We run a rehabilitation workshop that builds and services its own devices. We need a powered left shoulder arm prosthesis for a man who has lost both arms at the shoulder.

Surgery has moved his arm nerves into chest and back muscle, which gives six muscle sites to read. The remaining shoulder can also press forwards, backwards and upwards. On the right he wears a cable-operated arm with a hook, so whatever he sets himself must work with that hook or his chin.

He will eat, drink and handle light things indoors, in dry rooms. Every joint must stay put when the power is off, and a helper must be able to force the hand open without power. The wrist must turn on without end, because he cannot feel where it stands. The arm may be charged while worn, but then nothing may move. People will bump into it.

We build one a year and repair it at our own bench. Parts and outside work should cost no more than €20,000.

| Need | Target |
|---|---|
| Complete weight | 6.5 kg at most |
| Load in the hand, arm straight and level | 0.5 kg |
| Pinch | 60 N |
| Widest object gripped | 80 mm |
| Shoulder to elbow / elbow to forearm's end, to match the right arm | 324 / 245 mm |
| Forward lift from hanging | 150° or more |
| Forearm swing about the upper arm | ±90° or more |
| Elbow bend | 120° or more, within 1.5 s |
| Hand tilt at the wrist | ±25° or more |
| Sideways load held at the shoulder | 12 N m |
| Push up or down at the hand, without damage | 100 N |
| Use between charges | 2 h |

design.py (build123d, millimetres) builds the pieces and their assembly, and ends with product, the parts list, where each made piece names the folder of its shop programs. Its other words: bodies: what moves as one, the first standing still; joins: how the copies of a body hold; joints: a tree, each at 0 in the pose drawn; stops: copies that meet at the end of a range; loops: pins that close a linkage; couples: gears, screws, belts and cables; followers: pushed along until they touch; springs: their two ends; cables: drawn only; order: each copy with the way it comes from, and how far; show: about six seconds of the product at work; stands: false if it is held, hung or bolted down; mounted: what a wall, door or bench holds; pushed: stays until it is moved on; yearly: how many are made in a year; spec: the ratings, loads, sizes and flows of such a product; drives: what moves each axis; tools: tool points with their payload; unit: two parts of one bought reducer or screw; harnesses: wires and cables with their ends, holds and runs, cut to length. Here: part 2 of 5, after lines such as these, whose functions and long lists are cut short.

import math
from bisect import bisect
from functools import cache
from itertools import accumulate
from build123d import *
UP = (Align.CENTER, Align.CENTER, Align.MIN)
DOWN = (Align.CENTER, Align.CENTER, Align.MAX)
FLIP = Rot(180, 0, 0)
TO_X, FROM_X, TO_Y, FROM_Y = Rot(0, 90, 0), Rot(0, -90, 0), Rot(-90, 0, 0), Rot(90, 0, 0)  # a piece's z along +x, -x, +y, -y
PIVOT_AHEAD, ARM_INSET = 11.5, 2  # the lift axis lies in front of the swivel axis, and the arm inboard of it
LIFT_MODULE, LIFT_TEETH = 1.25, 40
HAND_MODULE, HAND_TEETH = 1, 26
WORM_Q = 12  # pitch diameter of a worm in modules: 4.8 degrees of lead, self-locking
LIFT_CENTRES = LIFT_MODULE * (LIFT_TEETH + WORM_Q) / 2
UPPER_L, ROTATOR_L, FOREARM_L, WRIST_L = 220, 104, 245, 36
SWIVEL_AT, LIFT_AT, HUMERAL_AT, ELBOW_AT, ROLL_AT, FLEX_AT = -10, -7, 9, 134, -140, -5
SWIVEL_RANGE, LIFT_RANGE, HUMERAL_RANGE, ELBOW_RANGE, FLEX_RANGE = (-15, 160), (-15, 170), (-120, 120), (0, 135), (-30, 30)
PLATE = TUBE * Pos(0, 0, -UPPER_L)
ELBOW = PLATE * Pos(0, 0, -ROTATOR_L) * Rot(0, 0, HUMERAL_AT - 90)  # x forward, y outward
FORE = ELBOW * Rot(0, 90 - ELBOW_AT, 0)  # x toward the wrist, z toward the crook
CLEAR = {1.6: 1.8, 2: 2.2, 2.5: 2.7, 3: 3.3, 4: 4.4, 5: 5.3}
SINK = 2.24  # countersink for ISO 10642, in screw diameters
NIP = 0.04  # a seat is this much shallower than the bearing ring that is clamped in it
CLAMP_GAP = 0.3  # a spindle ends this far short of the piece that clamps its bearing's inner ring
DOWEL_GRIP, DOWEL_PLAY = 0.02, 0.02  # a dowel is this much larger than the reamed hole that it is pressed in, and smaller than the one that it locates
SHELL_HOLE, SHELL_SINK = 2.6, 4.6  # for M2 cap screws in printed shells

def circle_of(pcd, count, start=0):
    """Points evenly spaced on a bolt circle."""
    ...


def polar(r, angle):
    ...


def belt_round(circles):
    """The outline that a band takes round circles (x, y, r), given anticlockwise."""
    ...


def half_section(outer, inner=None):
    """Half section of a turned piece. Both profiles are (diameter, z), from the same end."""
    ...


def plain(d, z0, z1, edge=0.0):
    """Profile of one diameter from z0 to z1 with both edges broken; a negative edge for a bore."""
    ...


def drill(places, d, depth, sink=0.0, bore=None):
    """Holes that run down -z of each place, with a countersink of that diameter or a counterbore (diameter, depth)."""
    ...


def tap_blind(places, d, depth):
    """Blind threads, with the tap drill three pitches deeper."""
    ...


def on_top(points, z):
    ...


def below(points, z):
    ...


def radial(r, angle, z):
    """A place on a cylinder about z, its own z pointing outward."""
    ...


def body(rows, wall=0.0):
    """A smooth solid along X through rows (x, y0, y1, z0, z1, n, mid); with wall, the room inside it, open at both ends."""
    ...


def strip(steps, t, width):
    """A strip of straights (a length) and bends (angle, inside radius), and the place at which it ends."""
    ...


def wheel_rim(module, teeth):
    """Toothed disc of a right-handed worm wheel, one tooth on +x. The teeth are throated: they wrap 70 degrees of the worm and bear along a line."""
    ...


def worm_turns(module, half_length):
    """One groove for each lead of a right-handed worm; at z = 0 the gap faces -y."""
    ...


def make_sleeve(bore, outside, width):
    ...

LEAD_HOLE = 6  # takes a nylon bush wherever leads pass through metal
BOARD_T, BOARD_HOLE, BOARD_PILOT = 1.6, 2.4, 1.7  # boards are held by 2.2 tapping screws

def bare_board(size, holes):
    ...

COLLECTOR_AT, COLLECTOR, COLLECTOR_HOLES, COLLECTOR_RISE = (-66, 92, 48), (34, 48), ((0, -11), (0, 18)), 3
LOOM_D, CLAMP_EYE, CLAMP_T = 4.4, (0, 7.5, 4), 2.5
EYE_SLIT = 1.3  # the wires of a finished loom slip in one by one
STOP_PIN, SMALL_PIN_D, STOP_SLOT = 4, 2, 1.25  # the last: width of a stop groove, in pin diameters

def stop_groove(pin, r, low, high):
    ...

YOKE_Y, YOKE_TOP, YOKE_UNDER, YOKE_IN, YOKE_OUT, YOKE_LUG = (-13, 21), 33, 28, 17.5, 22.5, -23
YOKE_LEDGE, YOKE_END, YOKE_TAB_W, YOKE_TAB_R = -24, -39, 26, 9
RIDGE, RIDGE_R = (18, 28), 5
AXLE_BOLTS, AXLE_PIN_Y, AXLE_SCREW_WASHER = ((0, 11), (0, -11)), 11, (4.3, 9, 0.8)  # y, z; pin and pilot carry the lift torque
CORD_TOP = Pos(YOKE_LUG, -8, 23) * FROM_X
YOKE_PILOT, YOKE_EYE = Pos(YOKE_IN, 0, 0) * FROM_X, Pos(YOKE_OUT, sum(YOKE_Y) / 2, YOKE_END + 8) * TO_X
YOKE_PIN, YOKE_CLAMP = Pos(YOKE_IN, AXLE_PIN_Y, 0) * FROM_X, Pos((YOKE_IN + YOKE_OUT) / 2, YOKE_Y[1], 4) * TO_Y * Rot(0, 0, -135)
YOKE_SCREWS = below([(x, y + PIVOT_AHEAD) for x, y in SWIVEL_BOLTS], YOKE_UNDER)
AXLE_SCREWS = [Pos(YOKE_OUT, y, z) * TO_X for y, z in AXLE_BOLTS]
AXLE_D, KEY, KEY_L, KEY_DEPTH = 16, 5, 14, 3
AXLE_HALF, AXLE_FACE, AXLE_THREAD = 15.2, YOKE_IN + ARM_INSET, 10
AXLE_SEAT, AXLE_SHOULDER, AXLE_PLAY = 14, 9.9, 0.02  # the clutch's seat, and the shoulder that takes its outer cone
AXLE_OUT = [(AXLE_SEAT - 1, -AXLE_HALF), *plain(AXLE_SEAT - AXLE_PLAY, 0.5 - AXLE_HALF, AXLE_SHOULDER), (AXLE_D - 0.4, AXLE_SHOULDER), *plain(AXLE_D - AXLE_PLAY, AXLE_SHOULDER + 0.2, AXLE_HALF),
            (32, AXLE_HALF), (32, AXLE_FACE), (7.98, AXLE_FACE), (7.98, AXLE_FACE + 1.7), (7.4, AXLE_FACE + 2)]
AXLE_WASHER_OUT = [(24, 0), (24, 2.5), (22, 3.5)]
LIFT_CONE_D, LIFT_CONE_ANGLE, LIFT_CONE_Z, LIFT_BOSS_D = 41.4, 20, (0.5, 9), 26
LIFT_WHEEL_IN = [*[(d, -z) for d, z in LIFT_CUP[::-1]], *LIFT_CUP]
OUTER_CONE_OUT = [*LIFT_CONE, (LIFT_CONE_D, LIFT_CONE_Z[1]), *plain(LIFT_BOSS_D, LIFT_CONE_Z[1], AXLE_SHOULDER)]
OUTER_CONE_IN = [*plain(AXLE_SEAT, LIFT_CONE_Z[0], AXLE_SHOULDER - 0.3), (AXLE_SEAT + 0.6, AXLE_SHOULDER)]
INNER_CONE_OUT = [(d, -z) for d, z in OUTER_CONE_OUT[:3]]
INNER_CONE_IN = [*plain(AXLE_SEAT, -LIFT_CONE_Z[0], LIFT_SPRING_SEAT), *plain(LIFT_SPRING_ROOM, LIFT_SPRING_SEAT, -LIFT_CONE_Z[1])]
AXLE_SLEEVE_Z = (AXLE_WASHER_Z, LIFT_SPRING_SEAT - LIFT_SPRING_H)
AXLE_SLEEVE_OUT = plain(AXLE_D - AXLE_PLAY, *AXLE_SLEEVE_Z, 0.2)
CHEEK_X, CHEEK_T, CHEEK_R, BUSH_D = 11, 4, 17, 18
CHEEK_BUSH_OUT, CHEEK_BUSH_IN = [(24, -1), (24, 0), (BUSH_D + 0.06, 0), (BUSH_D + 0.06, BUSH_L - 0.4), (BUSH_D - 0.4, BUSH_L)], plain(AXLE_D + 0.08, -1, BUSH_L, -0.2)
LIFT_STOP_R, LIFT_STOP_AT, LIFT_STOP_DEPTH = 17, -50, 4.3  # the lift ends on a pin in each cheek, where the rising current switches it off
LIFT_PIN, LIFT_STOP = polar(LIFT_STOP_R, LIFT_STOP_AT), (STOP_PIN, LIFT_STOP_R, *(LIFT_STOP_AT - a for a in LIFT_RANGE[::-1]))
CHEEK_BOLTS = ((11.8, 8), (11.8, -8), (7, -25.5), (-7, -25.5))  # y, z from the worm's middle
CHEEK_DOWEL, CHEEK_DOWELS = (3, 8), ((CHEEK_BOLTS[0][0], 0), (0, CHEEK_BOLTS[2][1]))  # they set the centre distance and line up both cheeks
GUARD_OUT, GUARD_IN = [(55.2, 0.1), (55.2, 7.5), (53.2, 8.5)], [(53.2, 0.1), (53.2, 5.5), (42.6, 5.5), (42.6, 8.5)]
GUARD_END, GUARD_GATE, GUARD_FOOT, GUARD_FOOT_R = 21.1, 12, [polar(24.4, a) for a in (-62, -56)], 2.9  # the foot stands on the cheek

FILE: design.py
def yoke_outline():
    with BuildSketch() as side:
        with BuildLine():
            Polyline((19.5, 24), (RIDGE[0], YOKE_TOP - 1), (RIDGE[0] - 4, YOKE_TOP), (YOKE_LUG, YOKE_TOP), (YOKE_LUG, 19), (YOKE_LUG + 5, 19), (YOKE_LUG + 5, YOKE_UNDER), (8.6, YOKE_UNDER))
            RadiusArc((8.6, YOKE_UNDER), (YOKE_IN, 16.5), 14)
            Polyline((YOKE_IN, 16.5), (YOKE_IN, YOKE_END), (YOKE_IN + 3, YOKE_END), (YOKE_IN + 3, YOKE_LEDGE), (YOKE_OUT + 2, YOKE_LEDGE), (YOKE_OUT + 2, YOKE_LEDGE + 3), (YOKE_OUT, YOKE_LEDGE + 3), (YOKE_OUT, 15))
            RadiusArc((YOKE_OUT, 15), (19.5, 24), -15)
        make_face()
        with Locations(RIDGE):
            Circle(RIDGE_R - 0.2)
        for corner in ((20, 23.5), (16.2, 32.4), (YOKE_LUG + 5, YOKE_UNDER)):
            fillet(side.vertices().sort_by_distance(corner)[0], 2.2)
    return side.sketch


def make_shoulder_yoke():
    middle = sum(YOKE_Y) / 2
    with BuildPart() as yoke:
        extrude(Plane.XZ.offset(-YOKE_Y[1]) * yoke_outline(), YOKE_Y[1] - YOKE_Y[0], dir=(0, -1, 0))
        with BuildSketch(Plane.YZ):  # the tab is narrower, with a round end
            with Locations((middle, YOKE_LEDGE)):
                Rectangle(40, 20, align=(Align.CENTER, Align.MAX))
                RectangleRounded(YOKE_TAB_W, 2 * (YOKE_LEDGE - YOKE_END), YOKE_TAB_R, mode=Mode.SUBTRACT)
        extrude(amount=30, mode=Mode.SUBTRACT)
        drill(YOKE_SCREWS, CLEAR[3], 5, SINK * 3)
        drill([Pos(0, PIVOT_AHEAD, YOKE_TOP)], 8, 5)
        drill(AXLE_SCREWS, CLEAR[4], 5)
        drill([YOKE_PIN], STOP_PIN, 2.5)
        tap_blind([YOKE_CLAMP], 2.5, 4)
        drill([YOKE_PILOT], 8, 2.5)
        drill([YOKE_EYE], CLEAR[3], 5)
        drill([CORD_TOP], 4, 5)
    return yoke.part


def make_shoulder_axle():
    with BuildPart() as axle:
        revolve(half_section(AXLE_OUT), Axis.Z)
        drill(on_top([(-z, y) for y, z in AXLE_BOLTS], AXLE_FACE), 4, AXLE_FACE - AXLE_HALF)
        drill(on_top([(0, AXLE_PIN_Y)], AXLE_FACE), STOP_PIN, AXLE_FACE - AXLE_HALF)
        tap_blind(below([(0, 0)], -AXLE_HALF), 4, AXLE_THREAD)
        with BuildSketch(Plane.XZ.offset(KEY_DEPTH - AXLE_SEAT / 2)):
            SlotCenterToCenter(KEY_L, KEY, rotation=90)
        extrude(amount=-KEY, mode=Mode.SUBTRACT)
    return axle.part


def make_key():
    with BuildPart() as key:
        Box(KEY_L, KEY, KEY, align=UP)
    return key.part


def make_axle_washer():
    with BuildPart() as washer:
        revolve(half_section(AXLE_WASHER_OUT), Axis.Z)
        drill([Pos(0, 0, 3.5)], CLEAR[4], 3.5, SINK * 4)
    return washer.part


KEYWAY_TO = AXLE_SEAT / 2 + 2.3


def make_lift_wheel():
    with BuildPart() as wheel:
        add(wheel_rim(LIFT_MODULE, LIFT_TEETH))
        revolve(half_section(LIFT_WHEEL_IN), Axis.Z, mode=Mode.SUBTRACT)
    return wheel.part


def lift_cone(outside, inside, side):
    with BuildPart() as cone:
        revolve(half_section(outside, inside), Axis.Z)
        Box(KEYWAY_TO, KEY, 2 * AXLE_HALF, align=(Align.MIN, Align.CENTER, Align.CENTER), mode=Mode.SUBTRACT)
        extrude(Pos(0, 0, side * LIFT_CONE_Z[1]) * stop_groove(*LIFT_STOP), LIFT_STOP_DEPTH, dir=(0, 0, -side), mode=Mode.SUBTRACT)
    return cone.part


def make_outer_slip_cone():
    return lift_cone(OUTER_CONE_OUT, OUTER_CONE_IN, 1)


def make_inner_slip_cone():
    return lift_cone(INNER_CONE_OUT, INNER_CONE_IN, -1)


def make_axle_sleeve():
    with BuildPart() as sleeve:  # it presses the disc spring, and is the inner cheek's journal
        revolve(half_section(AXLE_SLEEVE_OUT, plain(AXLE_SEAT, *AXLE_SLEEVE_Z)), Axis.Z)
    return sleeve.part


def make_cheek_bush():
    with BuildPart() as bush:
        revolve(half_section(CHEEK_BUSH_OUT, CHEEK_BUSH_IN), Axis.Z)
    return bush.part


CHEEK_HOLES, CHEEK_DOWEL_HOLES = ([(LIFT_CENTRES + y, z) for y, z in points] for points in (CHEEK_BOLTS, CHEEK_DOWELS))


def make_cheek():
    with BuildPart() as cheek:
        extrude(belt_round([(0, 0, CHEEK_R), *[(*p, 4.5) for p in CHEEK_HOLES[::-1]]]), CHEEK_T, dir=(0, 0, 1))
        drill(on_top([(0, 0)], CHEEK_T), BUSH_D, CHEEK_T)
        drill(on_top([LIFT_PIN], CHEEK_T), STOP_PIN - DOWEL_GRIP, CHEEK_T)
        drill(on_top(GUARD_FOOT[1:], CHEEK_T), CLEAR[2.5], CHEEK_T)
        drill(on_top(CHEEK_HOLES, CHEEK_T), CLEAR[3], CHEEK_T)
        drill(on_top(CHEEK_DOWEL_HOLES, CHEEK_T), CHEEK_DOWEL[0] - DOWEL_GRIP, CHEEK_T)
    return cheek.part


def lift_guard(side):
    from_axis = (Align.MIN, Align.CENTER, Align.CENTER)
    with BuildPart() as guard:
        revolve(half_section(*[[(d, side * z) for d, z in profile] for profile in (GUARD_OUT, GUARD_IN)]), Axis.Z)
        with Locations((GUARD_END, 0, 0)):
            Box(20, 60, 30, align=from_axis, mode=Mode.SUBTRACT)
        Box(40, GUARD_GATE, 30, align=from_axis, mode=Mode.SUBTRACT)
        extrude(Pos(0, 0, side * 6) * belt_round([(*p, GUARD_FOOT_R) for p in GUARD_FOOT]), CHEEK_X - 6, dir=(0, 0, side))
        drill(on_top(GUARD_FOOT[1:], CHEEK_X), 2.5, 2 * CHEEK_X)
    return guard.part


def make_outer_guard():
    return lift_guard(1)


def make_inner_guard():
    return lift_guard(-1)


# ---------------------------------------------------------------- worm drive and tube (in TUBE)
TUBE_D, TUBE_WALL, TUBE_TOP, SPIGOT_D = 25, 1, -30, 22.85
WORM_BEARING, WORM_BEARING_Z, CHEEK_SEAT_Z = (8, 19, 6), -22, TUBE_TOP - 0.5
HOUSING_D, HOUSING_TOP, HOUSING_END, PLUG_Z, PLUG_THREAD = 36, 21, -50, 16.05, 20  # M20 x 1
WORM_HOUSING_OUT = [(SPIGOT_D - 1.6, HOUSING_END), (SPIGOT_D, HOUSING_END + 0.8), (SPIGOT_D, TUBE_TOP), (29, TUBE_TOP), (HOUSING_D, TUBE_TOP + 3.5), (HOUSING_D, HOUSING_TOP - 4.5), (27, HOUSING_TOP)]
ADAPTER_SEAT, ADAPTER_SEAT_Z = 12, HOUSING_END + 7
WORM_HOUSING_IN = [*plain(ADAPTER_SEAT, HOUSING_END, ADAPTER_SEAT_Z), *plain(8.6, ADAPTER_SEAT_Z, WORM_BEARING_Z - 1), *plain(16, WORM_BEARING_Z - 1, WORM_BEARING_Z),
                   *plain(WORM_BEARING[1], WORM_BEARING_Z, 15), *plain(PLUG_THREAD, 15, HOUSING_TOP)]
WHEEL_WINDOWS = ((11.3, (19.2, -24, 30)), (5, (11.6, -16.8, 16.8)))  # floor's distance from the worm's axis; width, from z, to z
WORM_PLUG_OUT = plain(PLUG_THREAD, PLUG_Z, HOUSING_TOP, 0.6)
LIFT_WORM_TURN = -LIFT_TEETH * LIFT_AT
WORM_END, WORM_HALF, WORM_SOCKET, WORM_SET = -43, 10, 12, radial(4, 90 - LIFT_WORM_TURN, -37)
WORM_BORE, HAND_WORM_BORE = 4.02, 3.02  # room for retaining compound
LIFT_WORM_D, HAND_WORM_D = LIFT_MODULE * (WORM_Q + 2), HAND_MODULE * (WORM_Q + 2)
LIFT_WORM_OUT = [(7.4, WORM_END), (7.9, WORM_END + 0.3), (7.9, -23), (8.008, -22.5), (8.008, -16), (11.5, -16), (11.5, -WORM_HALF), (LIFT_WORM_D, 2 - WORM_HALF),
                 (LIFT_WORM_D, WORM_HALF - 2), (11.5, WORM_HALF), (11.5, 16), (5.97, 16), (5.97, 20.4), (5.4, 20.7)]  # the bearing seat is m5
LIFT_MOTOR_Z, LIFT_MOTOR, LIFT_MOTOR_BOSS, LIFT_MOTOR_BOLTS = HOUSING_END - 3, (22, 76), 8.5, circle_of(17, 3, 30)
MOTOR_ADAPTER_OUT = [*plain(LIFT_MOTOR[0], LIFT_MOTOR_Z, HOUSING_END), *plain(10.4, HOUSING_END, HOUSING_END + 1.5),  # an undercut, which also clears the countersink
                     *plain(ADAPTER_SEAT - 0.03, HOUSING_END + 1.5, ADAPTER_SEAT_Z - 0.8), (ADAPTER_SEAT - 0.6, ADAPTER_SEAT_Z - 0.5)]
MOTOR_ADAPTER_IN = [*plain(LIFT_MOTOR_BOSS, LIFT_MOTOR_Z, LIFT_MOTOR_Z + 2), *plain(5.5, LIFT_MOTOR_Z + 2, MOTOR_ADAPTER_OUT[-1][1])]
# Two dowels in the adapter's flange take the motor's 2 N m into the housing, 118 N each; two screws, which the tube covers, keep the adapter in
ADAPTER_DOWEL, ADAPTER_DOWELS, ADAPTER_DOWEL_DEPTH = (2.5, 8), circle_of(17, 2), 5.5
ADAPTER_SCREWS, ADAPTER_SUNK = [radial(SPIGOT_D / 2, a, HOUSING_END + 3.7) for a in (90, 270)], 0.4
ADAPTER_SINK, ADAPTER_WALL = SINK * 2.5 + 2 * ADAPTER_SUNK, (SPIGOT_D - ADAPTER_SEAT) / 2
TUBE_TOP_SCREWS, TUBE_END_SCREW = [radial(TUBE_D / 2, a, -37) for a in (90, 210)], radial(TUBE_D / 2, 0, 16 - UPPER_L)
CORD_END = radial(TUBE_D / 2, 180, 16 - UPPER_L)
LEAD_EXIT = radial(TUBE_D / 2, 205, -187)
CORD_POST_OUT = [(3.1, -6), (4, -5.5), (4, -1.2), (3, -1.2), (3, 0), (8, 0), (8, 3), (4.5, 3), (4.5, 8), (8, 8), (8, 9), (7, 9.5)]
CORD_AT, CORD_D = 5.5, 4
PLATE_D, PLATE_T, PLATE_BOLTS, PLATE_WINDOWS = 80, 3, circle_of(40, 4, 60), (polar(22, -85), polar(23, 25))
PLATE_BORE, PLATE_WINDOW_D, PLATE_CLAMPS = 9, 15, [Rot(0, 0, a) * Pos(34, -CLAMP_EYE[1], 0) for a in (60, 90)]
MOUNTING_PLATE_OUT = [(11.4, -PLATE_T - 2), (11.97, -PLATE_T - 1.7), (11.97, -PLATE_T), (PLATE_D, -PLATE_T), (PLATE_D, -1), (PLATE_D - 2, 0), (SPIGOT_D, 0), (SPIGOT_D, 25), (SPIGOT_D - 2, 26)]


def rounded_window(width, low, high, radius=2.1):
    with BuildSketch() as window:
        with Locations((0, (low + high) / 2)):
            RectangleRounded(width, high - low, radius)
    return window.sketch


def make_worm_housing():
    with BuildPart() as housing:
        revolve(half_section(WORM_HOUSING_OUT, WORM_HOUSING_IN), Axis.Z)
        with Locations((CHEEK_X + 5, 0, CHEEK_SEAT_Z), (-CHEEK_X - 5, 0, CHEEK_SEAT_Z)):
            Box(10, 40, 60, align=UP, mode=Mode.SUBTRACT)
        for floor, window in WHEEL_WINDOWS:
            extrude(Plane.XZ.offset(floor) * rounded_window(*window), 15, mode=Mode.SUBTRACT)
        drill([Pos(CHEEK_X, y, z) * TO_X for y, z in CHEEK_BOLTS], 3, 2 * CHEEK_X)
        drill(TUBE_TOP_SCREWS, 4, 11)
        drill([Pos(CHEEK_X, y, z) * TO_X for y, z in CHEEK_DOWELS], CHEEK_DOWEL[0] + DOWEL_PLAY, 2 * CHEEK_X)
        drill(ADAPTER_SCREWS, CLEAR[2.5], ADAPTER_WALL + 1, ADAPTER_SINK)
        drill(below(ADAPTER_DOWELS, HOUSING_END), ADAPTER_DOWEL[0] - 0.1, ADAPTER_DOWEL_DEPTH + 1, bore=(ADAPTER_DOWEL[0] + DOWEL_PLAY, ADAPTER_DOWEL_DEPTH))
    return housing.part


PLUG_PIN_HOLES = circle_of(13, 2)


def make_worm_plug():
    with BuildPart() as plug:
        revolve(half_section(WORM_PLUG_OUT, plain(6, PLUG_Z, HOUSING_TOP)), Axis.Z)
        drill(on_top(PLUG_PIN_HOLES, HOUSING_TOP), 2, 2.5)  # for a pin spanner
    return plug.part


def make_lift_worm():
    with BuildPart() as worm:
        revolve(half_section(LIFT_WORM_OUT), Axis.Z)
        for groove in worm_turns(LIFT_MODULE, WORM_HALF):
            add(groove, mode=Mode.SUBTRACT)
        drill(below([(0, 0)], WORM_END), 3.8, WORM_SOCKET + 1, bore=(WORM_BORE, WORM_SOCKET))
        drill([WORM_SET], 3, 4)
    return worm.part


def make_motor_adapter():
    with BuildPart() as adapter:
        revolve(half_section(MOTOR_ADAPTER_OUT, MOTOR_ADAPTER_IN), Axis.Z)
        drill(on_top(LIFT_MOTOR_BOLTS, HOUSING_END), CLEAR[2], 3, SINK * 2)
        drill(on_top(ADAPTER_DOWELS, HOUSING_END), ADAPTER_DOWEL[0] - DOWEL_GRIP, 3)
        drill(ADAPTER_SCREWS, 2.5, SPIGOT_D / 2)
    return adapter.part


def gearmotor(size, boss, shaft, bolts, thread):
    """Case of a planetary gearmotor: its front on z = 0, the can below."""
    d, length = size
    with BuildPart() as motor:
        revolve(half_section([(d - 1, -length), (d, 0.5 - length), (d, -0.45 * length), (d - 0.6, -0.44 * length), (d, -0.43 * length), (d, 0), (boss, 0), (boss, 1.5)]), Axis.Z)
        drill([Pos(0, 0, 1.5)], shaft + 0.04, 9.5)
        drill(on_top(bolts, 0), thread, 4)
    return motor.part


def motor_shaft(d, length, flat=None):
    """Its output shaft, with a flat 0.5 deep on +y between two heights."""
    with BuildPart() as shaft:
        revolve(half_section(plain(d, -8, length, 0.2)), Axis.Z)
        if flat:
            with Locations((0, d / 2, flat[0])):
                Box(d, 1, flat[1] - flat[0], align=UP, mode=Mode.SUBTRACT)
    return shaft.part


def make_lift_motor():
    return gearmotor(LIFT_MOTOR, LIFT_MOTOR_BOSS - 0.02, 4, LIFT_MOTOR_BOLTS, 2)


def make_lift_motor_shaft():
    return motor_shaft(4, 20, (12, 20))


def make_arm_tube():
    with BuildPart() as tube:
        revolve(half_section(plain(TUBE_D, -UPPER_L, TUBE_TOP), plain(TUBE_D - 2 * TUBE_WALL, -UPPER_L, TUBE_TOP)), Axis.Z)
        drill([*TUBE_TOP_SCREWS, TUBE_END_SCREW, CORD_END], 4.2, 3)
        drill([LEAD_EXIT], LEAD_HOLE, 4)
    return tube.part


def make_cord_post():
    with BuildPart() as post:
        revolve(half_section(CORD_POST_OUT), Axis.Z)
    return post.part


def make_mounting_plate():
    with BuildPart() as plate:
        revolve(half_section(MOUNTING_PLATE_OUT, plain(PLATE_BORE, -PLATE_T - 2, 26)), Axis.Z)
        drill(on_top(PLATE_BOLTS, 0), CLEAR[3], PLATE_T, SINK * 3)
        drill(on_top(PLATE_WINDOWS, 0), PLATE_WINDOW_D, PLATE_T)
        drill(PLATE_CLAMPS, 2.5, PLATE_T)
        drill([Pos(0, 0, UPPER_L) * TUBE_END_SCREW], 4, TUBE_D)
    return plate.part


TUBE_CLIPS, TUBE_CLIP_H, TUBE_CLIP_EYE, EYE_D = (-53, -86, -119), 6, polar(16.2, 40), 3.6
JUMPER, JUMPER_Y, JUMPER_Z = (82, 16), -17.5, -89
JUMPER_SEAT = Pos(0, JUMPER_Y, JUMPER_Z) * Rot(90, 0, -90)  # x down the tube, z forward
JUMPER_HOLES = [(JUMPER_Z - z, 0) for z in TUBE_CLIPS[:2]]
JUMPER_COVER, JUMPER_COVER_WALL, JUMPER_SCREW_Z = (86, 19, 7), 1.2, 5.1


def make_tube_clip():
    with BuildPart() as clip:
        with BuildSketch():
            Circle(TUBE_D / 2 + 1.2)
            Rectangle(8, -JUMPER_Y, align=(Align.CENTER, Align.MAX))
            with Locations(TUBE_CLIP_EYE):
                Circle(EYE_D / 2 + 1.3)
                Circle(EYE_D / 2, mode=Mode.SUBTRACT)
                Rectangle(EYE_SLIT, EYE_D, align=(Align.CENTER, Align.MIN), mode=Mode.SUBTRACT)
            Circle(TUBE_D / 2 + 0.1, mode=Mode.SUBTRACT)
        extrude(amount=TUBE_CLIP_H / 2, both=True)
        drill([Pos(0, JUMPER_Y, 0) * FROM_Y], BOARD_PILOT, 7)
    return clip.part


def make_jumper_board():
    return bare_board(JUMPER, JUMPER_HOLES)


def make_collector_board():
    return bare_board(COLLECTOR, COLLECTOR_HOLES)


def make_jumper_cover():
    (length, width, height), wall = JUMPER_COVER, JUMPER_COVER_WALL
    end = (Align.MAX, Align.CENTER, Align.MIN)
    with BuildPart() as cover:  # open at its lower end for the looms
        with Locations((JUMPER[0] / 2, 0, -2)):
            Box(length, width, height + 2, align=end)
        fillet(cover.edges().group_by(Axis.Z)[-1].sort_by(Axis.X)[:3] + cover.edges().filter_by(Axis.Z).group_by(Axis.X)[0], 4)
        with BuildSketch(Plane.YZ.offset(JUMPER[0] / 2)):
            RectangleRounded(width - 2 * wall, 2 * (height - wall), 4 - wall)
        extrude(amount=4 - length, mode=Mode.SUBTRACT)
        with Locations(*on_top(JUMPER_HOLES, BOARD_T)):
            Cylinder(3.4, height - BOARD_T, align=UP)
        drill(on_top(JUMPER_HOLES, height), BOARD_HOLE, height, bore=(4.6, height - JUMPER_SCREW_Z))
    return cover.part


# ---------------------------------------------------------------- humeral rotator (z = 0 on its top)
ROTATOR = PLATE * Pos(0, 0, -PLATE_T)
CASE = ROTATOR * Rot(0, 0, HUMERAL_AT)
ROTATOR_D, ROTATOR_H, SPIGOT_THREAD = 73, 72, 63  # M63 x 1 to the elbow's collar
TOP_T, RING_TOP, RESIN_TOP, RESIN_END, CASE_END = 7, -7.6, -14, -42, -61
THIN_BEARING, THIN_BEARING_Z = (50.8, 63.5, 6.35), -15.15
SKIRT_END, LOCK_RING_END = -20, -19.8
TOP_PLATE_OUT = [(49, SKIRT_END), (50, SKIRT_END + 0.5), (50, -16.2), (48.8, -16.2), (48.8, -15), (50.8, -15), (50.8, -8.8), (54, -8.8), (54, -TOP_T), (72, -TOP_T), (72, -2), (70.8, -0.6), (68, 0)]
TOP_PLATE_IN = [(45, SKIRT_END), (45, -TOP_T), (12, -TOP_T), (12, 0)]
ROTATOR_MOTOR_BOLTS, CASE_BOLTS, ROTATOR_STOP_R, ROTATOR_STOP_DEPTH = circle_of(22, 6), circle_of(67.5, 6, 30), 33.8, 4
STOP_LUG_W, STOP_LUG_HALF, STOP_LUG_TOP = 2, 10, -3.4  # width, half angle and top of the upper ring's stop lug, which the drive meets at full speed
ROTATOR_STOP = (STOP_LUG_W, ROTATOR_STOP_R, HUMERAL_RANGE[0] - STOP_LUG_HALF, HUMERAL_RANGE[1] + STOP_LUG_HALF)
ROTATOR_SINK, SKIRT_THREAD = (7, 3.2), (50, 0.75)
PLATE_RECESSES, PLATE_RECESS, RING_NOTCH = circle_of(28, 6, 30), (5, 1.5), (4.5, 0.8)  # recesses between the motor's screws; spot faces that notch the ring's edge
UPPER_RING_OUT = [(ROTATOR_D, RESIN_TOP), (ROTATOR_D, -11), (71.5, -10.5), (71.5, RING_TOP - 0.4), (70.7, RING_TOP)]
UPPER_RING_IN = [(64.1, RESIN_TOP), (63.5, RESIN_TOP + 0.3), (63.5, -8.8), (60.5, -8.8), (60.5, RING_TOP)]
LOCK_RING_OUT, LOCK_RING_IN = plain(56, LOCK_RING_END, THIN_BEARING_Z, 0.5), plain(50, LOCK_RING_END, THIN_BEARING_Z)
LOCK_RING_HOLES = circle_of(53, 2)
RING_TEETH, RING_MODULE, RING_FLANK, RING_TEETH_TOP, RING_END, RING_SKIRT_D = 202, 0.216, 30, -55.5, -62, 54  # the flexspline's module and flank angle
RING_GEAR_OUT = [(RING_SKIRT_D - 1, RING_END), (RING_SKIRT_D - 0.04, RING_END + 0.5), (RING_SKIRT_D - 0.04, RESIN_END), *plain(ROTATOR_D, RESIN_END, RESIN_TOP)]
RING_GEAR_IN = [(43, RING_END), (43, RING_TEETH_TOP), (46, RING_TEETH_TOP), (46, -21), (60, -21), (60, THIN_BEARING_Z + NIP), (63.55, THIN_BEARING_Z + NIP), (63.55, RESIN_TOP)]
RING_OUTLINE = [polar(RING_MODULE * (RING_TEETH / 2 + rise), 360 / RING_TEETH * (k + side * (0.25 - rise * math.tan(math.radians(RING_FLANK)) / math.pi)))
                for k in range(RING_TEETH) for side, rise in ((-1, -0.8), (-1, 1), (1, 1), (1, -0.8))]
LOWER_RING_OUT = [(61.6, -ROTATOR_H), (SPIGOT_THREAD, 0.7 - ROTATOR_H), (SPIGOT_THREAD, CASE_END - 2), (61.4, CASE_END - 2), (61.4, CASE_END), (ROTATOR_D - 0.6, CASE_END), (ROTATOR_D, CASE_END + 0.3),
                  (ROTATOR_D, RESIN_END)]
LOWER_RING_FLOOR = -65
LOWER_RING_CUP = [(RING_SKIRT_D, LOWER_RING_FLOOR), (RING_SKIRT_D, RESIN_END - 0.5), (RING_SKIRT_D + 1, RESIN_END)]
PILOT_BEARING, ROTATOR_PILOT_Z, PILOT_RELIEF = (4, 9, 4), -69, 7.5  # steadies the far end of the wave generator's shaft
PILOT_SEAT, CASE_SCREW_Z = PILOT_BEARING[1] - 0.01, -44  # the case screws run right through the amber band
FLEX_TOP, FLEX_END, ROTATOR_MOTOR_END, WAVE_TOP = -9.5, -61.8, -48.5, -55.7
MOTOR_PILOT_D, MOTOR_PILOT_TOP = 11.98, -4  # the motor's boss centres itself and the flexspline in the top plate
BACK_STOP_L, BACK_STOP_FLANGE, BACK_STOP_BOLTS = 6, 2, circle_of(24, 3)  # the motor turns the rotator either way, the load can't


def make_rotator_top_plate():
    with BuildPart() as plate:
        revolve(half_section(TOP_PLATE_OUT, TOP_PLATE_IN), Axis.Z)
        drill(on_top(ROTATOR_MOTOR_BOLTS, 0), CLEAR[3], TOP_T, bore=ROTATOR_SINK)
        drill(on_top(PLATE_RECESSES, 0), *PLATE_RECESS)
        drill(on_top(PLATE_BOLTS, 0), 3, TOP_T)
        extrude(Pos(0, 0, -TOP_T) * stop_groove(*ROTATOR_STOP), ROTATOR_STOP_DEPTH, dir=(0, 0, 1), mode=Mode.SUBTRACT)
    return plate.part


def stop_lug():
    with BuildSketch() as lug:
        with BuildLine(mode=Mode.PRIVATE):
            path = CenterArc((0, 0), ROTATOR_STOP_R, -STOP_LUG_HALF, 2 * STOP_LUG_HALF)
        SlotArc(path, STOP_LUG_W)
    return lug.sketch


def make_rotator_upper_ring():
    with BuildPart() as ring:
        revolve(half_section(UPPER_RING_OUT, UPPER_RING_IN), Axis.Z)
        drill(on_top(CASE_BOLTS, RING_TOP), 2, 7, bore=RING_NOTCH)
        extrude(Pos(0, 0, RING_TOP) * stop_lug(), STOP_LUG_TOP - RING_TOP, dir=(0, 0, 1))
    return ring.part


def make_rotator_lock_ring():
    with BuildPart() as ring:
        revolve(half_section(LOCK_RING_OUT, LOCK_RING_IN), Axis.Z)
        drill(below(LOCK_RING_HOLES, LOCK_RING_END), 1.2, 2)  # for a pin spanner
    return ring.part


def make_ring_gear():
    with BuildPart() as ring:
        revolve(half_section(RING_GEAR_OUT, RING_GEAR_IN), Axis.Z)
        with BuildSketch(Plane.XY.offset(RING_END)):
            Polygon(*RING_OUTLINE, align=None)
        extrude(amount=10, mode=Mode.SUBTRACT)
        drill(on_top(CASE_BOLTS, RESIN_TOP), CLEAR[2], 30)
    return ring.part


def make_rotator_lower_ring():
    with BuildPart() as ring:
        revolve(half_section(LOWER_RING_OUT, [(0, -ROTATOR_H), (0, LOWER_RING_FLOOR), *LOWER_RING_CUP]), Axis.Z)
        drill([Pos(0, 0, LOWER_RING_FLOOR)], PILOT_RELIEF, 10, bore=(PILOT_SEAT, PILOT_BEARING[2]))
        drill(below(CASE_BOLTS, CASE_END), CLEAR[2], 20, bore=(4, CASE_SCREW_Z - CASE_END))
    return ring.part


def make_rotator_flexspline():
    with BuildPart() as cup:  # its 200 fine teeth, which mesh with the ring gear, are drawn smooth
        revolve(half_section([(43.1, FLEX_END), (43.1, RING_TEETH_TOP), (42.6, RING_TEETH_TOP + 1), (42.6, -9), (40, -7.6), (28, -7.6), (28, -TOP_T)],
                             [(41.6, FLEX_END), (41.6, -9.3), (39.6, -8.2), (28, -8.2), (28, FLEX_TOP), (12, FLEX_TOP), (12, -TOP_T)]), Axis.Z)
        drill(on_top(ROTATOR_MOTOR_BOLTS, -TOP_T), CLEAR[3], 3)
    return cup.part

def make_rotator_motor():
    with BuildPart() as motor:
        revolve(half_section([*plain(39, ROTATOR_MOTOR_END, FLEX_TOP, 1), *plain(MOTOR_PILOT_D, FLEX_TOP, MOTOR_PILOT_TOP - 0.4), (MOTOR_PILOT_D - 0.8, MOTOR_PILOT_TOP)]), Axis.Z)
        drill(below(BACK_STOP_BOLTS, ROTATOR_MOTOR_END), 2, 4)
        drill(on_top(ROTATOR_MOTOR_BOLTS, FLEX_TOP), 3, 5)
        drill(below([(0, 0)], ROTATOR_MOTOR_END), 4.04, 8)
    return motor.part


def make_rotator_motor_shaft():
    return motor_shaft(4, BACK_STOP_L - 1.5, (0, BACK_STOP_L))


def flat_bore():
    """The bore for a 4 mm shaft with a flat."""
    with BuildSketch() as bore:
        Circle(2.01)
        with Locations((0, 2.02)):
            Rectangle(4, 1, mode=Mode.SUBTRACT)
    return bore.sketch


def make_rotator_clutch_case():
    with BuildPart() as case:
        revolve(half_section([*plain(30, 0, BACK_STOP_FLANGE), *plain(18, BACK_STOP_FLANGE, BACK_STOP_L)], [*plain(12.06, 0, BACK_STOP_L - 0.6), *plain(4.06, BACK_STOP_L - 0.6, BACK_STOP_L)]), Axis.Z)
        drill(on_top(BACK_STOP_BOLTS, BACK_STOP_FLANGE), CLEAR[2], BACK_STOP_FLANGE, SINK * 2)
    return case.part


def make_rotator_clutch_hub():
    length = ROTATOR_MOTOR_END - ROTATOR_PILOT_Z
    with BuildPart() as hub:  # input in the D bore and output on the stub, drawn as one
        revolve(half_section([*plain(12, 0.2, BACK_STOP_L - 0.7), *plain(4, BACK_STOP_L - 0.7, length - 0.3), (3.4, length)]), Axis.Z)
        extrude(flat_bore(), BACK_STOP_L - 1.4, mode=Mode.SUBTRACT)
        with Locations((0, 2, ROTATOR_MOTOR_END - WAVE_TOP)):
            Box(4, 1, length, align=UP, mode=Mode.SUBTRACT)
    return hub.part


def wave_plug(d, width):
    """Plug and thin ball bearing of a wave generator."""
    with BuildPart() as plug:  # an ellipse of a few tenths, drawn round
        Cylinder(d / 2, width, align=UP)
        revolve(half_section(plain(0.92 * d, width - 1.5, width), plain(0.8 * d, width - 1.5, width)), Axis.Z, mode=Mode.SUBTRACT)
    return plug.part


def make_rotator_wave_generator():
    with BuildPart() as plug:
        add(wave_plug(41.4, 6))
        Cylinder(6, 8.5, align=UP)
        extrude(flat_bore(), 9, mode=Mode.SUBTRACT)
    return plug.part


# ---------------------------------------------------------------- elbow (z along its axis, y away from the crook)
DRUM, OUTPUT = FORE * TO_Y, ELBOW * TO_Y
COLLAR_SHIM = (SPIGOT_THREAD + 0.3, ROTATOR_D - 0.6, 0.5)  # its thickness is picked at assembly, so that the elbow faces forward when its collar is tight
COLLAR_TOP, COLLAR_END = ROTATOR_L - PLATE_T + CASE_END - COLLAR_SHIM[2], 28.6
EAR_IN, EAR_OUT, EAR_R, EAR_FLAT, PIVOT_PIN = 30.5, 34.5, 17, 16, 8
ELBOW_YOKE_OUT = plain(ROTATOR_D, -EAR_R, COLLAR_TOP)
ELBOW_YOKE_IN = [(60, -EAR_R), (60, 28), (63.4, 28), (63.4, 30), (SPIGOT_THREAD, 30), (SPIGOT_THREAD, COLLAR_TOP)]
COLLAR_SETS = [radial(ROTATOR_D / 2, a, 34) for a in (120, 180, 240)]  # brass tips lock the tightened thread, wherever it stands
ELBOW_PIN_D, ELBOW_STOP_R, ELBOW_PIN_L = 6, 12.5, 6.3  # in the outer ear; it runs in a slot of the outer frame plate
ELBOW_PIN, ELBOW_STOP = Pos(0, -ELBOW_STOP_R, EAR_OUT), (ELBOW_PIN_D, ELBOW_STOP_R, *(a - 180 for a in ELBOW_RANGE))
ELBOW_PIN_OUT = [(ELBOW_PIN_D - 0.4, -ELBOW_PIN_L), (ELBOW_PIN_D - 0.03, 0.2 - ELBOW_PIN_L), (ELBOW_PIN_D - 0.03, -4.3), (ELBOW_PIN_D + 0.04, -3.8), (ELBOW_PIN_D + 0.04, 0)]
HUB_BOLTS, SPLINE_BOLTS, FRAME_BOLTS, CLUTCH_BOLTS = circle_of(17, 6, 30), circle_of(44, 6), circle_of(46, 6, 30), circle_of(20.5, 2)
DRUM_D, DRUM_HALF, SPLINE_Z, SPLINE_W, SPLINE_SINK = 52, 28, 1, 6, (4.8, 2.7)
FLEX_Z, STACK_Z = -17.5, 11.3
GEAR_HOUSING_OUT = plain(DRUM_D, -DRUM_HALF, 3.9)
GEAR_HOUSING_IN = [(41.6, -DRUM_HALF), (41, 0.3 - DRUM_HALF), (41, -20 - NIP), (38, -20 - NIP), (38, SPLINE_Z), (50, SPLINE_Z), (50, 3.6), (50.6, 3.9)]
MOTOR_HOUSING_OUT = [(DRUM_D, 4.1), (DRUM_D, DRUM_HALF), (14, DRUM_HALF), (14, 29.7), (13.4, 30)]
MOTOR_HOUSING_IN = [(50.6, 4.1), (50, 4.4), (50, 7), (40.65, 7), (40.05, 7.3), (40.05, STACK_Z + 8), (37.6, STACK_Z + 8), (37.6, 26), (10, 26), (10, 30)]
PROBE, MOTOR_EXIT = radial(DRUM_D / 2, 20, FLEX_Z), radial(DRUM_D / 2, 17, 22.8)
DRUM_SCREWS = [radial(DRUM_D / 2, a, -13) for a in (90, 215)]
COVER_SCREW = radial(DRUM_D / 2, 195, 22)
HUB_END = CLAMP_GAP - EAR_IN
OUTPUT_HUB_OUT = [(24, HUB_END), (25, HUB_END + 0.5), (25, -20), (30, -20), (30, FLEX_Z), (10.98, FLEX_Z), (10.98, -15.8), (10.4, -15.5)]
OUTPUT_HUB_IN = [(7.5, HUB_END), (7.5, -19.5), (PILOT_SEAT, -19.5), (PILOT_SEAT, -15.5)]
HUB_SPACER, FLEX_WASHER = (25.1, 30, 2.5), (11, 23, 1.5)
MOTOR_SHAFT_OUT = [(3.4, -19.5), (4.007, -19.2), (4.007, -15.5), (5.5, -15.5), (5.5, -1), (8, -1), (8, 1), (5.99, 1), (5.99, 21.7), (5.4, 22)]  # the bearing seat is m5
ROTOR_CUP_OUT = [(16.4, STACK_Z), (16.97, STACK_Z + 0.3), (16.97, 21.3), (19, 21.3), (19, 22.3)]
ROTOR_CUP_IN = [(9.98, STACK_Z), (9.98, 14.5), (15, 14.5), (15, 22.3)]
SHAFT_FLAT_Z = 7
PIVOT_PIN_OUT = [(7.2, 0), (PIVOT_PIN - 0.03, 0.4), (PIVOT_PIN - 0.03, 3.7), (PIVOT_PIN + 0.05, 4.2), (PIVOT_PIN + 0.05, 8)]
PIVOT_BUSH = (8.04, 10.05, 4)
CAP_D, CAP_T = 55, 5.8


def make_elbow_yoke():
    with BuildPart() as yoke:
        revolve(half_section(ELBOW_YOKE_OUT, ELBOW_YOKE_IN), Axis.Z)
        with Locations((0, 0, COLLAR_END)):
            Box(80, 2 * EAR_IN, 60, align=DOWN, mode=Mode.SUBTRACT)
        with BuildSketch(Plane.XZ):  # round ends of the ears
            Rectangle(80, 30, align=(Align.CENTER, Align.MAX))
            Circle(EAR_R, mode=Mode.SUBTRACT)
            with Locations((EAR_R + 10, COLLAR_END), (-EAR_R - 10, COLLAR_END)):
                Rectangle(20, 40, align=(Align.CENTER, Align.MAX))
        extrude(amount=40, both=True, mode=Mode.SUBTRACT)
        with Locations((0, EAR_OUT + 5, EAR_FLAT), (0, -EAR_OUT - 5, EAR_FLAT)):
            Box(80, 10, 40, align=DOWN, mode=Mode.SUBTRACT)
        drill([TO_Y * p for p in below(HUB_BOLTS, -EAR_OUT)], CLEAR[3], 5, SINK * 3)
        drill([TO_Y * Pos(0, 0, EAR_OUT)], PIVOT_PIN, 5)
        drill([TO_Y * ELBOW_PIN], ELBOW_PIN_D, 5)
        drill(COLLAR_SETS, 4, 7)
    return yoke.part


def make_pivot_pin():
    with BuildPart() as pin:
        revolve(half_section(PIVOT_PIN_OUT), Axis.Z)
        drill([Pos(0, 0, 8)], 4, 8)  # M4 for a puller
    return pin.part


def make_elbow_stop_pin():
    with BuildPart() as pin:
        revolve(half_section(ELBOW_PIN_OUT), Axis.Z)
        drill([Location()], 2.5, ELBOW_PIN_L)  # M2.5 for a puller
    return pin.part


def make_collar_shim():
    return make_sleeve(*COLLAR_SHIM)


def make_pivot_bush():
    return make_sleeve(*PIVOT_BUSH)


def make_elbow_cap():
    with BuildPart() as cap:
        Cylinder(CAP_D / 2, CAP_T, align=UP)
        fillet(cap.edges().group_by(Axis.Z)[-1], 5)
        with BuildSketch():
            with Locations((0, -20)):
                SlotCenterToCenter(40, 2 * EAR_R + 0.4, rotation=90)
        extrude(amount=EAR_OUT - EAR_IN - 0.1, mode=Mode.SUBTRACT)
        with Locations((0, -25.7, 0)):
            Box(2 * EAR_R + 0.4, 20, 20, mode=Mode.SUBTRACT)
    return cap.part


def make_gear_housing():
    with BuildPart() as housing:
        revolve(half_section(GEAR_HOUSING_OUT, GEAR_HOUSING_IN), Axis.Z)
        tap_blind(on_top(SPLINE_BOLTS, SPLINE_Z), 2.5, 7)
        tap_blind(below(FRAME_BOLTS, -DRUM_HALF), 2, 5)
        drill([PROBE], 4, 9)
        drill(DRUM_SCREWS, 2.5, 9)
    return housing.part


def make_motor_housing():
    with BuildPart() as housing:
        revolve(half_section(MOTOR_HOUSING_OUT, MOTOR_HOUSING_IN), Axis.Z)
        drill(on_top(SPLINE_BOLTS, DRUM_HALF), CLEAR[2.5], 22, bore=SPLINE_SINK)
        tap_blind(on_top(FRAME_BOLTS, DRUM_HALF), 2, 5)
        drill(on_top(CLUTCH_BOLTS, DRUM_HALF), CLEAR[2], 2, SINK * 2)
        drill([MOTOR_EXIT], LEAD_HOLE, 9)
        drill([COVER_SCREW], 2.5, 9)
    return housing.part


def make_output_hub():
    with BuildPart() as hub:
        revolve(half_section(OUTPUT_HUB_OUT, OUTPUT_HUB_IN), Axis.Z)
        drill(on_top(HUB_BOLTS, FLEX_Z), 3, 14)
    return hub.part


def make_hub_spacer():
    return make_sleeve(*HUB_SPACER)


def make_flexspline_washer():
    with BuildPart() as washer:
        add(make_sleeve(*FLEX_WASHER))
        drill(on_top(HUB_BOLTS, FLEX_WASHER[2]), CLEAR[3], 2)
    return washer.part


def make_elbow_shaft():
    with BuildPart() as shaft:
        revolve(half_section(MOTOR_SHAFT_OUT), Axis.Z)
        with Locations((3, 0, SHAFT_FLAT_Z)):
            Box(1, 6, 20, align=UP, mode=Mode.SUBTRACT)
    return shaft.part


def make_rotor_cup():
    with BuildPart() as cup:
        revolve(half_section(ROTOR_CUP_OUT, ROTOR_CUP_IN), Axis.Z)
    return cup.part


def make_circular_spline():
    with BuildPart() as ring:
        revolve(half_section(plain(50, 0, SPLINE_W, 0.5), plain(35.63, 0, SPLINE_W)), Axis.Z)
        drill(on_top(SPLINE_BOLTS, SPLINE_W), 3.5, SPLINE_W)
    return ring.part


def make_elbow_flexspline():
    with BuildPart() as cup:
        revolve(half_section([(23, -18.5), (23, -18.3), (31.9, -18.3), (34.9, -16.8), (34.9, -0.4), (35.3, 0), (35.3, SPLINE_W)],
                             [(11, -18.5), (11, -15.5), (23, -15.5), (23, -17.9), (31.5, -17.9), (34, -16.6), (34, SPLINE_W)]), Axis.Z)
        drill(on_top(HUB_BOLTS, -15.5), 3.5, 3)
    return cup.part


def make_elbow_wave_generator():
    with BuildPart() as plug:
        add(wave_plug(33.8, SPLINE_W - 0.3))
        Cylinder(7.3, 10, align=UP)
        drill([Pos(0, 0, 10)], 6, 10)
        drill([radial(7.3, 0, 8)], 3, 6)
    return plug.part


def make_elbow_stator():
    with BuildPart() as stator:  # stack, end windings and the ring of Hall sensors
        revolve(half_section([(35, -3.6), (37, -2.6), (37, 0), (40, 0), (40, 8), (37, 8), (37, 10.6), (35, 11.6), (35, 14.1)],
                             [(30, -3.6), (28, -2.6), (28, 0), (25.5, 0), (25.5, 8), (28, 8), (28, 14.1)]), Axis.Z)
        with PolarLocations(12.75, 12):
            Box(2.4, 1.2, 8, align=UP, mode=Mode.SUBTRACT)
    return stator.part


def make_elbow_rotor():
    with BuildPart() as rotor:
        revolve(half_section(plain(24.7, -2, 10), plain(17, -2, 10)), Axis.Z)
        with PolarLocations(12.35, 14):
            Box(4, 0.5, 24, mode=Mode.SUBTRACT)
    return rotor.part


def make_clutch_case():
    with BuildPart() as case:
        revolve(half_section([(14, 15), (14, 23), (24, 23), (24, 26)], [(10.06, 15), (10.06, 24), (0, 24), (0, 26)]), Axis.Z)
        drill(on_top(CLUTCH_BOLTS, 26), 2, 3)
    return case.part


def make_clutch_hub():
    with BuildPart() as hub:  # input outside and output in the D bore, drawn as one
        revolve(half_section(plain(10.02, STACK_Z, 24, 0.3)), Axis.Z)
        with BuildSketch(Plane.XY.offset(STACK_Z)):
            Circle(3.01)
            with Locations((3.02, 0)):
                Rectangle(1, 6, mode=Mode.SUBTRACT)
        extrude(amount=11, mode=Mode.SUBTRACT)
    return hub.part


def make_angle_probe():
    with BuildPart() as probe:
        revolve(half_section([(3.95, -7), (3.95, 0), (5.5, 0), (5.5, 1.5)]), Axis.Z)
    return probe.part


# ---------------------------------------------------------------- forearm (in FORE)
FOREARM = ((-2, -35, 35, -26.9, 18, (3, 4.5), 0), (35, -38, 38, -27.5, 24, (3, 4), 1), (70, -41, 41, -25, 41, (3, 3.4), 3), (108, -42, 42, -23, 53, (3, 3), 6),
           (150, -38, 38, -23, 47, (2.7, 2.7), 5), (200, -33, 33, -27, 36, (2.2, 2.3), 2), (FOREARM_L, -30.5, 30.5, -30.5, 30.5, (2, 2), 1))
SHELL_T, SHELL_R, SEAM = 2, 28, 0.1
SCOOP_R, COVER_X = (37.5, 44), 98  # the hollow that takes the rotator at full bend; where the cover's seam meets the shells'
CROOK = Rot(0, ELBOW_RANGE[1] - 90, 0)  # z along the upper arm at full bend
FRAME_PLATE_T, FRAME_W, FRAME_BEND_X, FRAME_ANGLE, FRAME_END, WRIST_FLAT = 2, 22, 150, 6, 234, 22
SHELL_BOLTS = ((135, -6), (135, 6))  # x, z: lower shell, upper shell
LID_X, LID_NUBS, NUB_D, NUB_H, LID_NOTCH = 52, ((72, 6), (90, 6)), 3.9, 1.3, (10, 2.5)  # the battery lid snaps into holes of the frame plates
TRAY_BOLTS, WRIST_BOLTS = ((102, 5), (120, 5)), ((FOREARM_L - 16, -7.5), (FOREARM_L - 16, 7.5))
SHELL_SEAT = DRUM_HALF + FRAME_PLATE_T + 4
SHELL_SCREWS = [[Pos(x, side * SHELL_SEAT, z) * way for side, way in ((-1, FROM_Y), (1, TO_Y))] for x, z in SHELL_BOLTS]
LID_SEATS = [Pos(x, side * (DRUM_HALF + FRAME_PLATE_T + 0.1), z) * way for x, z in LID_NUBS for side, way in ((-1, TO_Y * Rot(0, 0, 180)), (1, FROM_Y))]
DRUM_SHELL_SCREWS = [TO_Y * p * Pos(0, 0, 1.8) for p in (*DRUM_SCREWS, COVER_SCREW)]
CUFF_SCREWS = [Pos(FOREARM_L - 7, 0, 0) * way * Pos(0, 0, 30) for way in (FLIP, Location())]
BOARD_Z, MAIN_X, WRIST_BOARD_X = -14, 107, 176
MAIN_BOARD, MAIN_HOLES = (90, 46), [(x, y) for x in (-41, 41) for y in (-19, 19)]
WRIST_BOARD, WRIST_BOARD_HOLES = (42, 36), ((-17, -14), (17, 14))
BATTERY, BATTERY_X, TRAY_Z, TRAY_T = (70, 44, 19), 129, 12, 1.5
TRAY_PLAY, BATTERY_TOP = 0.8, TRAY_Z + TRAY_T + BATTERY[2]
FOAM, FOAM_X, FOAM_SQUEEZE = (12, 34, 3), 141.5, 1  # a rib of the upper shell holds the pack down through it
PACK_SOCKET, PACK_SOCKET_AT, PACK_SOCKET_IN = (16, 12, 5.2), (BATTERY[0] / 2, 15, 9), 6  # the pack slides forward onto it
BATTERY_AT = Pos(BATTERY_X, 0, TRAY_Z + TRAY_T)
SWITCH_AT, SWITCH_CUT = Pos(150, -4, 46.5) * Rot(5, 11, 0), (8.5, 24)
SPOUTS, SPOUT_D = [Pos(44, y, -25.5) * Rot(0, 45, 0) for y in (7, -7)], LOOM_D  # for the input loom and the motor loom
SOUND_HOLES = [Pos(106 + 5 * k, 29, -21.5) * Rot(205, 0, 0) for k in range(5)]  # beside the buzzer that warns of a low pack
JACK_AT, JACK_D, JACK_PANEL = Pos(210, -14, -23.2) * Rot(158, 0, 0), 8, 2.5  # the pack is charged in place, at any bend of the elbow


def frame_outline():
    """The flat part of a frame plate, from the drum to its first bend."""
    half = FRAME_W / 2
    with BuildSketch() as flat:
        Circle(DRUM_D / 2)
        Polygon((0, 3), (46, 3), (57, -half), (FRAME_BEND_X, -half), (FRAME_BEND_X, half), (75, half), (45, 17), (0, 19), align=None)
    return flat.sketch


def frame_steps(side):
    """The joggle that brings a frame plate in to the wrist housing."""
    radius, angle = FRAME_PLATE_T, math.radians(FRAME_ANGLE)
    arcs = 2 * radius + FRAME_PLATE_T
    slant = (DRUM_HALF - WRIST_FLAT - arcs * (1 - math.cos(angle))) / math.sin(angle)
    return ((-side * FRAME_ANGLE, radius), slant, (side * FRAME_ANGLE, radius), FRAME_END - FRAME_BEND_X - arcs * math.sin(angle) - slant * math.cos(angle))


def frame_holes(side):
    """Places on the outer face of a frame plate: drum, shell, tray and wrist screws, and the lid's nubs."""
    face = lambda points, inward=0: (on_top(points, FRAME_PLATE_T - inward) if side > 0 else below(points, inward))
    flat = lambda points: [(x, -z) for x, z in points]
    return face(FRAME_BOLTS), face(flat(SHELL_BOLTS)), face(flat(TRAY_BOLTS)), face(flat(WRIST_BOLTS), DRUM_HALF - WRIST_FLAT), face(flat(LID_NUBS))


FRAME_BORES = {-1: 36, 1: 14.2}


def frame_plate(side):
    drum, shell, tray, wrist, nubs = frame_holes(side)
    with BuildPart() as plate:
        extrude(frame_outline(), FRAME_PLATE_T)
        add([Pos(FRAME_BEND_X, 0, 0) * s for s in strip(frame_steps(side), FRAME_PLATE_T, FRAME_W)[0]])
        drill(on_top([(0, 0)], FRAME_PLATE_T), FRAME_BORES[side], FRAME_PLATE_T)
        drill(drum, CLEAR[2], FRAME_PLATE_T, SINK * 2)
        drill(shell, 2, FRAME_PLATE_T)
        drill(tray, BOARD_HOLE, FRAME_PLATE_T)
        drill(wrist, CLEAR[3], FRAME_PLATE_T)
        drill(nubs, NUB_D, FRAME_PLATE_T)
        if side > 0:
            extrude(stop_groove(*ELBOW_STOP), FRAME_PLATE_T, dir=(0, 0, 1), mode=Mode.SUBTRACT)
    return plate.part


def make_inner_frame_plate():
    return frame_plate(-1)


def make_outer_frame_plate():
    return frame_plate(1)


def scoop(grown):
    return CROOK * Pos(0, 0, COLLAR_END - 0.3 - grown) * Solid.make_cone(*[r + grown for r in SCOOP_R], 150)


def cover_zone(grown):
    """What the elbow cover takes of the forearm."""
    with BuildPart() as zone:
        with BuildSketch(Plane.XZ):
            Polygon((-40, SEAM - grown), (COVER_X + grown, SEAM - grown), (COVER_X + 58 + 2 * grown, 70), (-40, 70), align=None)
        extrude(amount=60, both=True)
        add(scoop(SHELL_T + 0.1 + grown))
    return zone.part


@cache
def forearm_skin():
    with BuildPart() as skin:
        add(body(FOREARM))
        with BuildSketch(Plane.XZ.offset(EAR_IN - 0.5), Plane.XZ.offset(-EAR_IN - 19.5)):  # room for the yoke's ears and their caps
            Circle(CAP_D / 2 + 1.2)
            with Locations(Rot(0, 0, 45) * Pos(0, -EAR_R - 1.5)):
                Rectangle(60, 80, align=Align.MIN)
        extrude(amount=20, mode=Mode.SUBTRACT)
        with BuildSketch(Plane.XZ):  # and for the collar, which passes over the drum
            with Locations(Rot(0, 0, 45)):
                Rectangle(60, 60, align=Align.MIN)
        extrude(amount=50, both=True, mode=Mode.SUBTRACT)
        Cylinder(SHELL_R, 2 * EAR_IN - 1, rotation=(90, 0, 0))
        add(scoop(0), mode=Mode.SUBTRACT)
        with BuildPart(mode=Mode.SUBTRACT):  # the room inside, less its walls and bosses
            add(body(FOREARM, SHELL_T))
            with BuildSketch(Plane.XZ):
                Polygon((8, -40), (FRAME_END + 0.5, -40), (FRAME_END + 0.5, 70), (70, 70), (26, 10), (8, 10), align=None)
            extrude(amount=50, both=True, mode=Mode.INTERSECT)
            add(scoop(SHELL_T), mode=Mode.SUBTRACT)
            drill([p * Pos(0, 0, 12) for pair in SHELL_SCREWS for p in pair], 9.5, 16)
            drill(LID_SEATS, 7, 16)
            drill(BOARD_POSTS, 6, 20)
        Cylinder(DRUM_D / 2 + 0.15, 2 * EAR_IN, rotation=(90, 0, 0), mode=Mode.SUBTRACT)
        drill([Pos(FOREARM_L, 0, 0) * TO_X], WRIST_D + 0.3, 23)
        drill([p * Pos(0, 0, 12) for pair in SHELL_SCREWS for p in pair], SHELL_HOLE, 17, bore=(SHELL_SINK, 12))
        for place in (*DRUM_SHELL_SCREWS, *CUFF_SCREWS):
            drill([place], CLEAR[2.5], 4, SINK * 2.5)
            drill([place * Pos(0, 0, 3)], SINK * 2.5, 3)
    return skin.part


BOARD_POSTS = [Pos(x0 + x, y, BOARD_Z) for x0, holes in ((MAIN_X, MAIN_HOLES), (WRIST_BOARD_X, WRIST_BOARD_HOLES)) for x, y in holes]


def make_lower_shell():
    with BuildPart() as shell:
        add(forearm_skin())
        split(bisect_by=Plane.XY.offset(-SEAM), keep=Keep.BOTTOM)
        add(scoop(SHELL_T + 0.3), mode=Mode.SUBTRACT)
        with Locations(*SPOUTS):
            Cylinder(SPOUT_D / 2 + 1.6, 12)  # spouts that grip the looms
            Cylinder(SPOUT_D / 2, 14, mode=Mode.SUBTRACT)
        with Locations(JACK_AT * Pos(0, 0, -JACK_PANEL)):
            Cylinder(JACK_D, JACK_PANEL + 2, align=UP)
        drill([JACK_AT * Pos(0, 0, 5)], JACK_D + 0.3, 10, bore=(JACK_D + 3, 5))
        drill(SOUND_HOLES, 2.5, 8)
        drill(BOARD_POSTS, BOARD_PILOT, 5.8)
    return shell.part


def make_upper_shell():
    with BuildPart() as shell:
        add(forearm_skin())
        split(bisect_by=Plane.XY.offset(SEAM), keep=Keep.TOP)
        with BuildPart():
            with Locations((FOAM_X, 0, BATTERY_TOP + FOAM[2] - FOAM_SQUEEZE)):
                Box(3, FOAM[1] - 4, 20, align=UP)
            add(body(FOREARM, SHELL_T / 2), mode=Mode.INTERSECT)
        add(cover_zone(2 * SEAM), mode=Mode.SUBTRACT)
        with Locations(SWITCH_AT):
            Box(SWITCH_CUT[0] + 4, SWITCH_CUT[1] + 4, 3, align=DOWN)
            Box(SWITCH_CUT[0] + 4, SWITCH_CUT[1] + 4, 5, align=UP, mode=Mode.SUBTRACT)
            Box(*SWITCH_CUT, 12, mode=Mode.SUBTRACT)
    return shell.part


def make_elbow_cover():
    with BuildPart() as cover:
        add(forearm_skin())
        add(cover_zone(0), mode=Mode.INTERSECT)
        split(bisect_by=Plane.YZ.offset(LID_X - SEAM), keep=Keep.BOTTOM)
    return cover.part


def make_battery_lid():
    with BuildPart() as nub:  # ramped below, square above
        Cylinder(NUB_D / 2 - 0.1, NUB_H, align=UP)
        split(bisect_by=Plane(origin=(0, -NUB_D / 2, 0), z_dir=(0, -1, 2)), keep=Keep.BOTTOM)
    with BuildPart() as lid:
        add(forearm_skin())
        add(cover_zone(0), mode=Mode.INTERSECT)
        split(bisect_by=Plane.YZ.offset(LID_X + SEAM), keep=Keep.TOP)
        with BuildPart():  # rib that keeps the pack on its socket
            with Locations((BATTERY_X - BATTERY[0] / 2 - 0.2, 0, BATTERY_TOP - 10)):
                Box(3, 20, 16, align=(Align.MAX, Align.CENTER, Align.MIN))
            add(scoop(SHELL_T / 2), mode=Mode.SUBTRACT)
        with Locations(*LID_SEATS):
            add(nub.part)
        with Locations((sum(x for x, _ in LID_NUBS) / 2, -40, 0)):  # for a thumbnail
            Box(LID_NOTCH[0], 10, LID_NOTCH[1], align=UP, mode=Mode.SUBTRACT)
    return lid.part


def make_battery_tray():
    with BuildPart() as tray:
        with Locations((BATTERY_X, 0, TRAY_Z)):
            Box(BATTERY[0] + 2 * TRAY_T + TRAY_PLAY, BATTERY[1] + 2 * TRAY_T + TRAY_PLAY, 8, align=UP)
        with Locations(*[((TRAY_BOLTS[0][0] + TRAY_BOLTS[1][0]) / 2, side * (DRUM_HALF - 2.75), 1) for side in (-1, 1)]):
            Box(28, 5.5, TRAY_Z + 3, align=UP)
        with Locations(BATTERY_AT * Pos(PACK_SOCKET_AT[0], PACK_SOCKET_AT[1], -TRAY_T)):
            Box(6, PACK_SOCKET[1] + 5, TRAY_T + PACK_SOCKET_AT[2] + 5, align=(Align.MIN, Align.CENTER, Align.MIN))
        with Locations(BATTERY_AT * Pos(-TRAY_T, 0)):  # open at the rear
            Box(BATTERY[0] + 2 * TRAY_T + TRAY_PLAY, BATTERY[1] + TRAY_PLAY, BATTERY[2], align=UP, mode=Mode.SUBTRACT)
        with Locations(BATTERY_AT * Pos(*PACK_SOCKET_AT)):
            Box(PACK_SOCKET[0], PACK_SOCKET[1] + 0.2, PACK_SOCKET[2] + 0.2, mode=Mode.SUBTRACT)
        with BuildSketch(Plane(BATTERY_AT)):  # windows over the plugs of pack and switch
            with Locations((11, 12.5), (11, -12.5)):
                RectangleRounded(32, 19, 3)
        extrude(amount=-TRAY_T, mode=Mode.SUBTRACT)
        drill([Pos(x, side * DRUM_HALF, z) * way for x, z in TRAY_BOLTS for side, way in ((-1, FROM_Y), (1, TO_Y))], BOARD_PILOT, 6)
    return tray.part


def make_battery():
    with BuildPart() as pack:
        Box(*BATTERY, align=UP)
        fillet(pack.edges().filter_by(Axis.X), 3)
        with Locations(PACK_SOCKET_AT):
            Box(2 * PACK_SOCKET_IN, PACK_SOCKET[1] + 0.2, PACK_SOCKET[2] + 0.2, mode=Mode.SUBTRACT)
    return pack.part


def make_battery_pad():
    with BuildPart() as pad:
        Box(*FOAM, align=UP)
    return pad.part
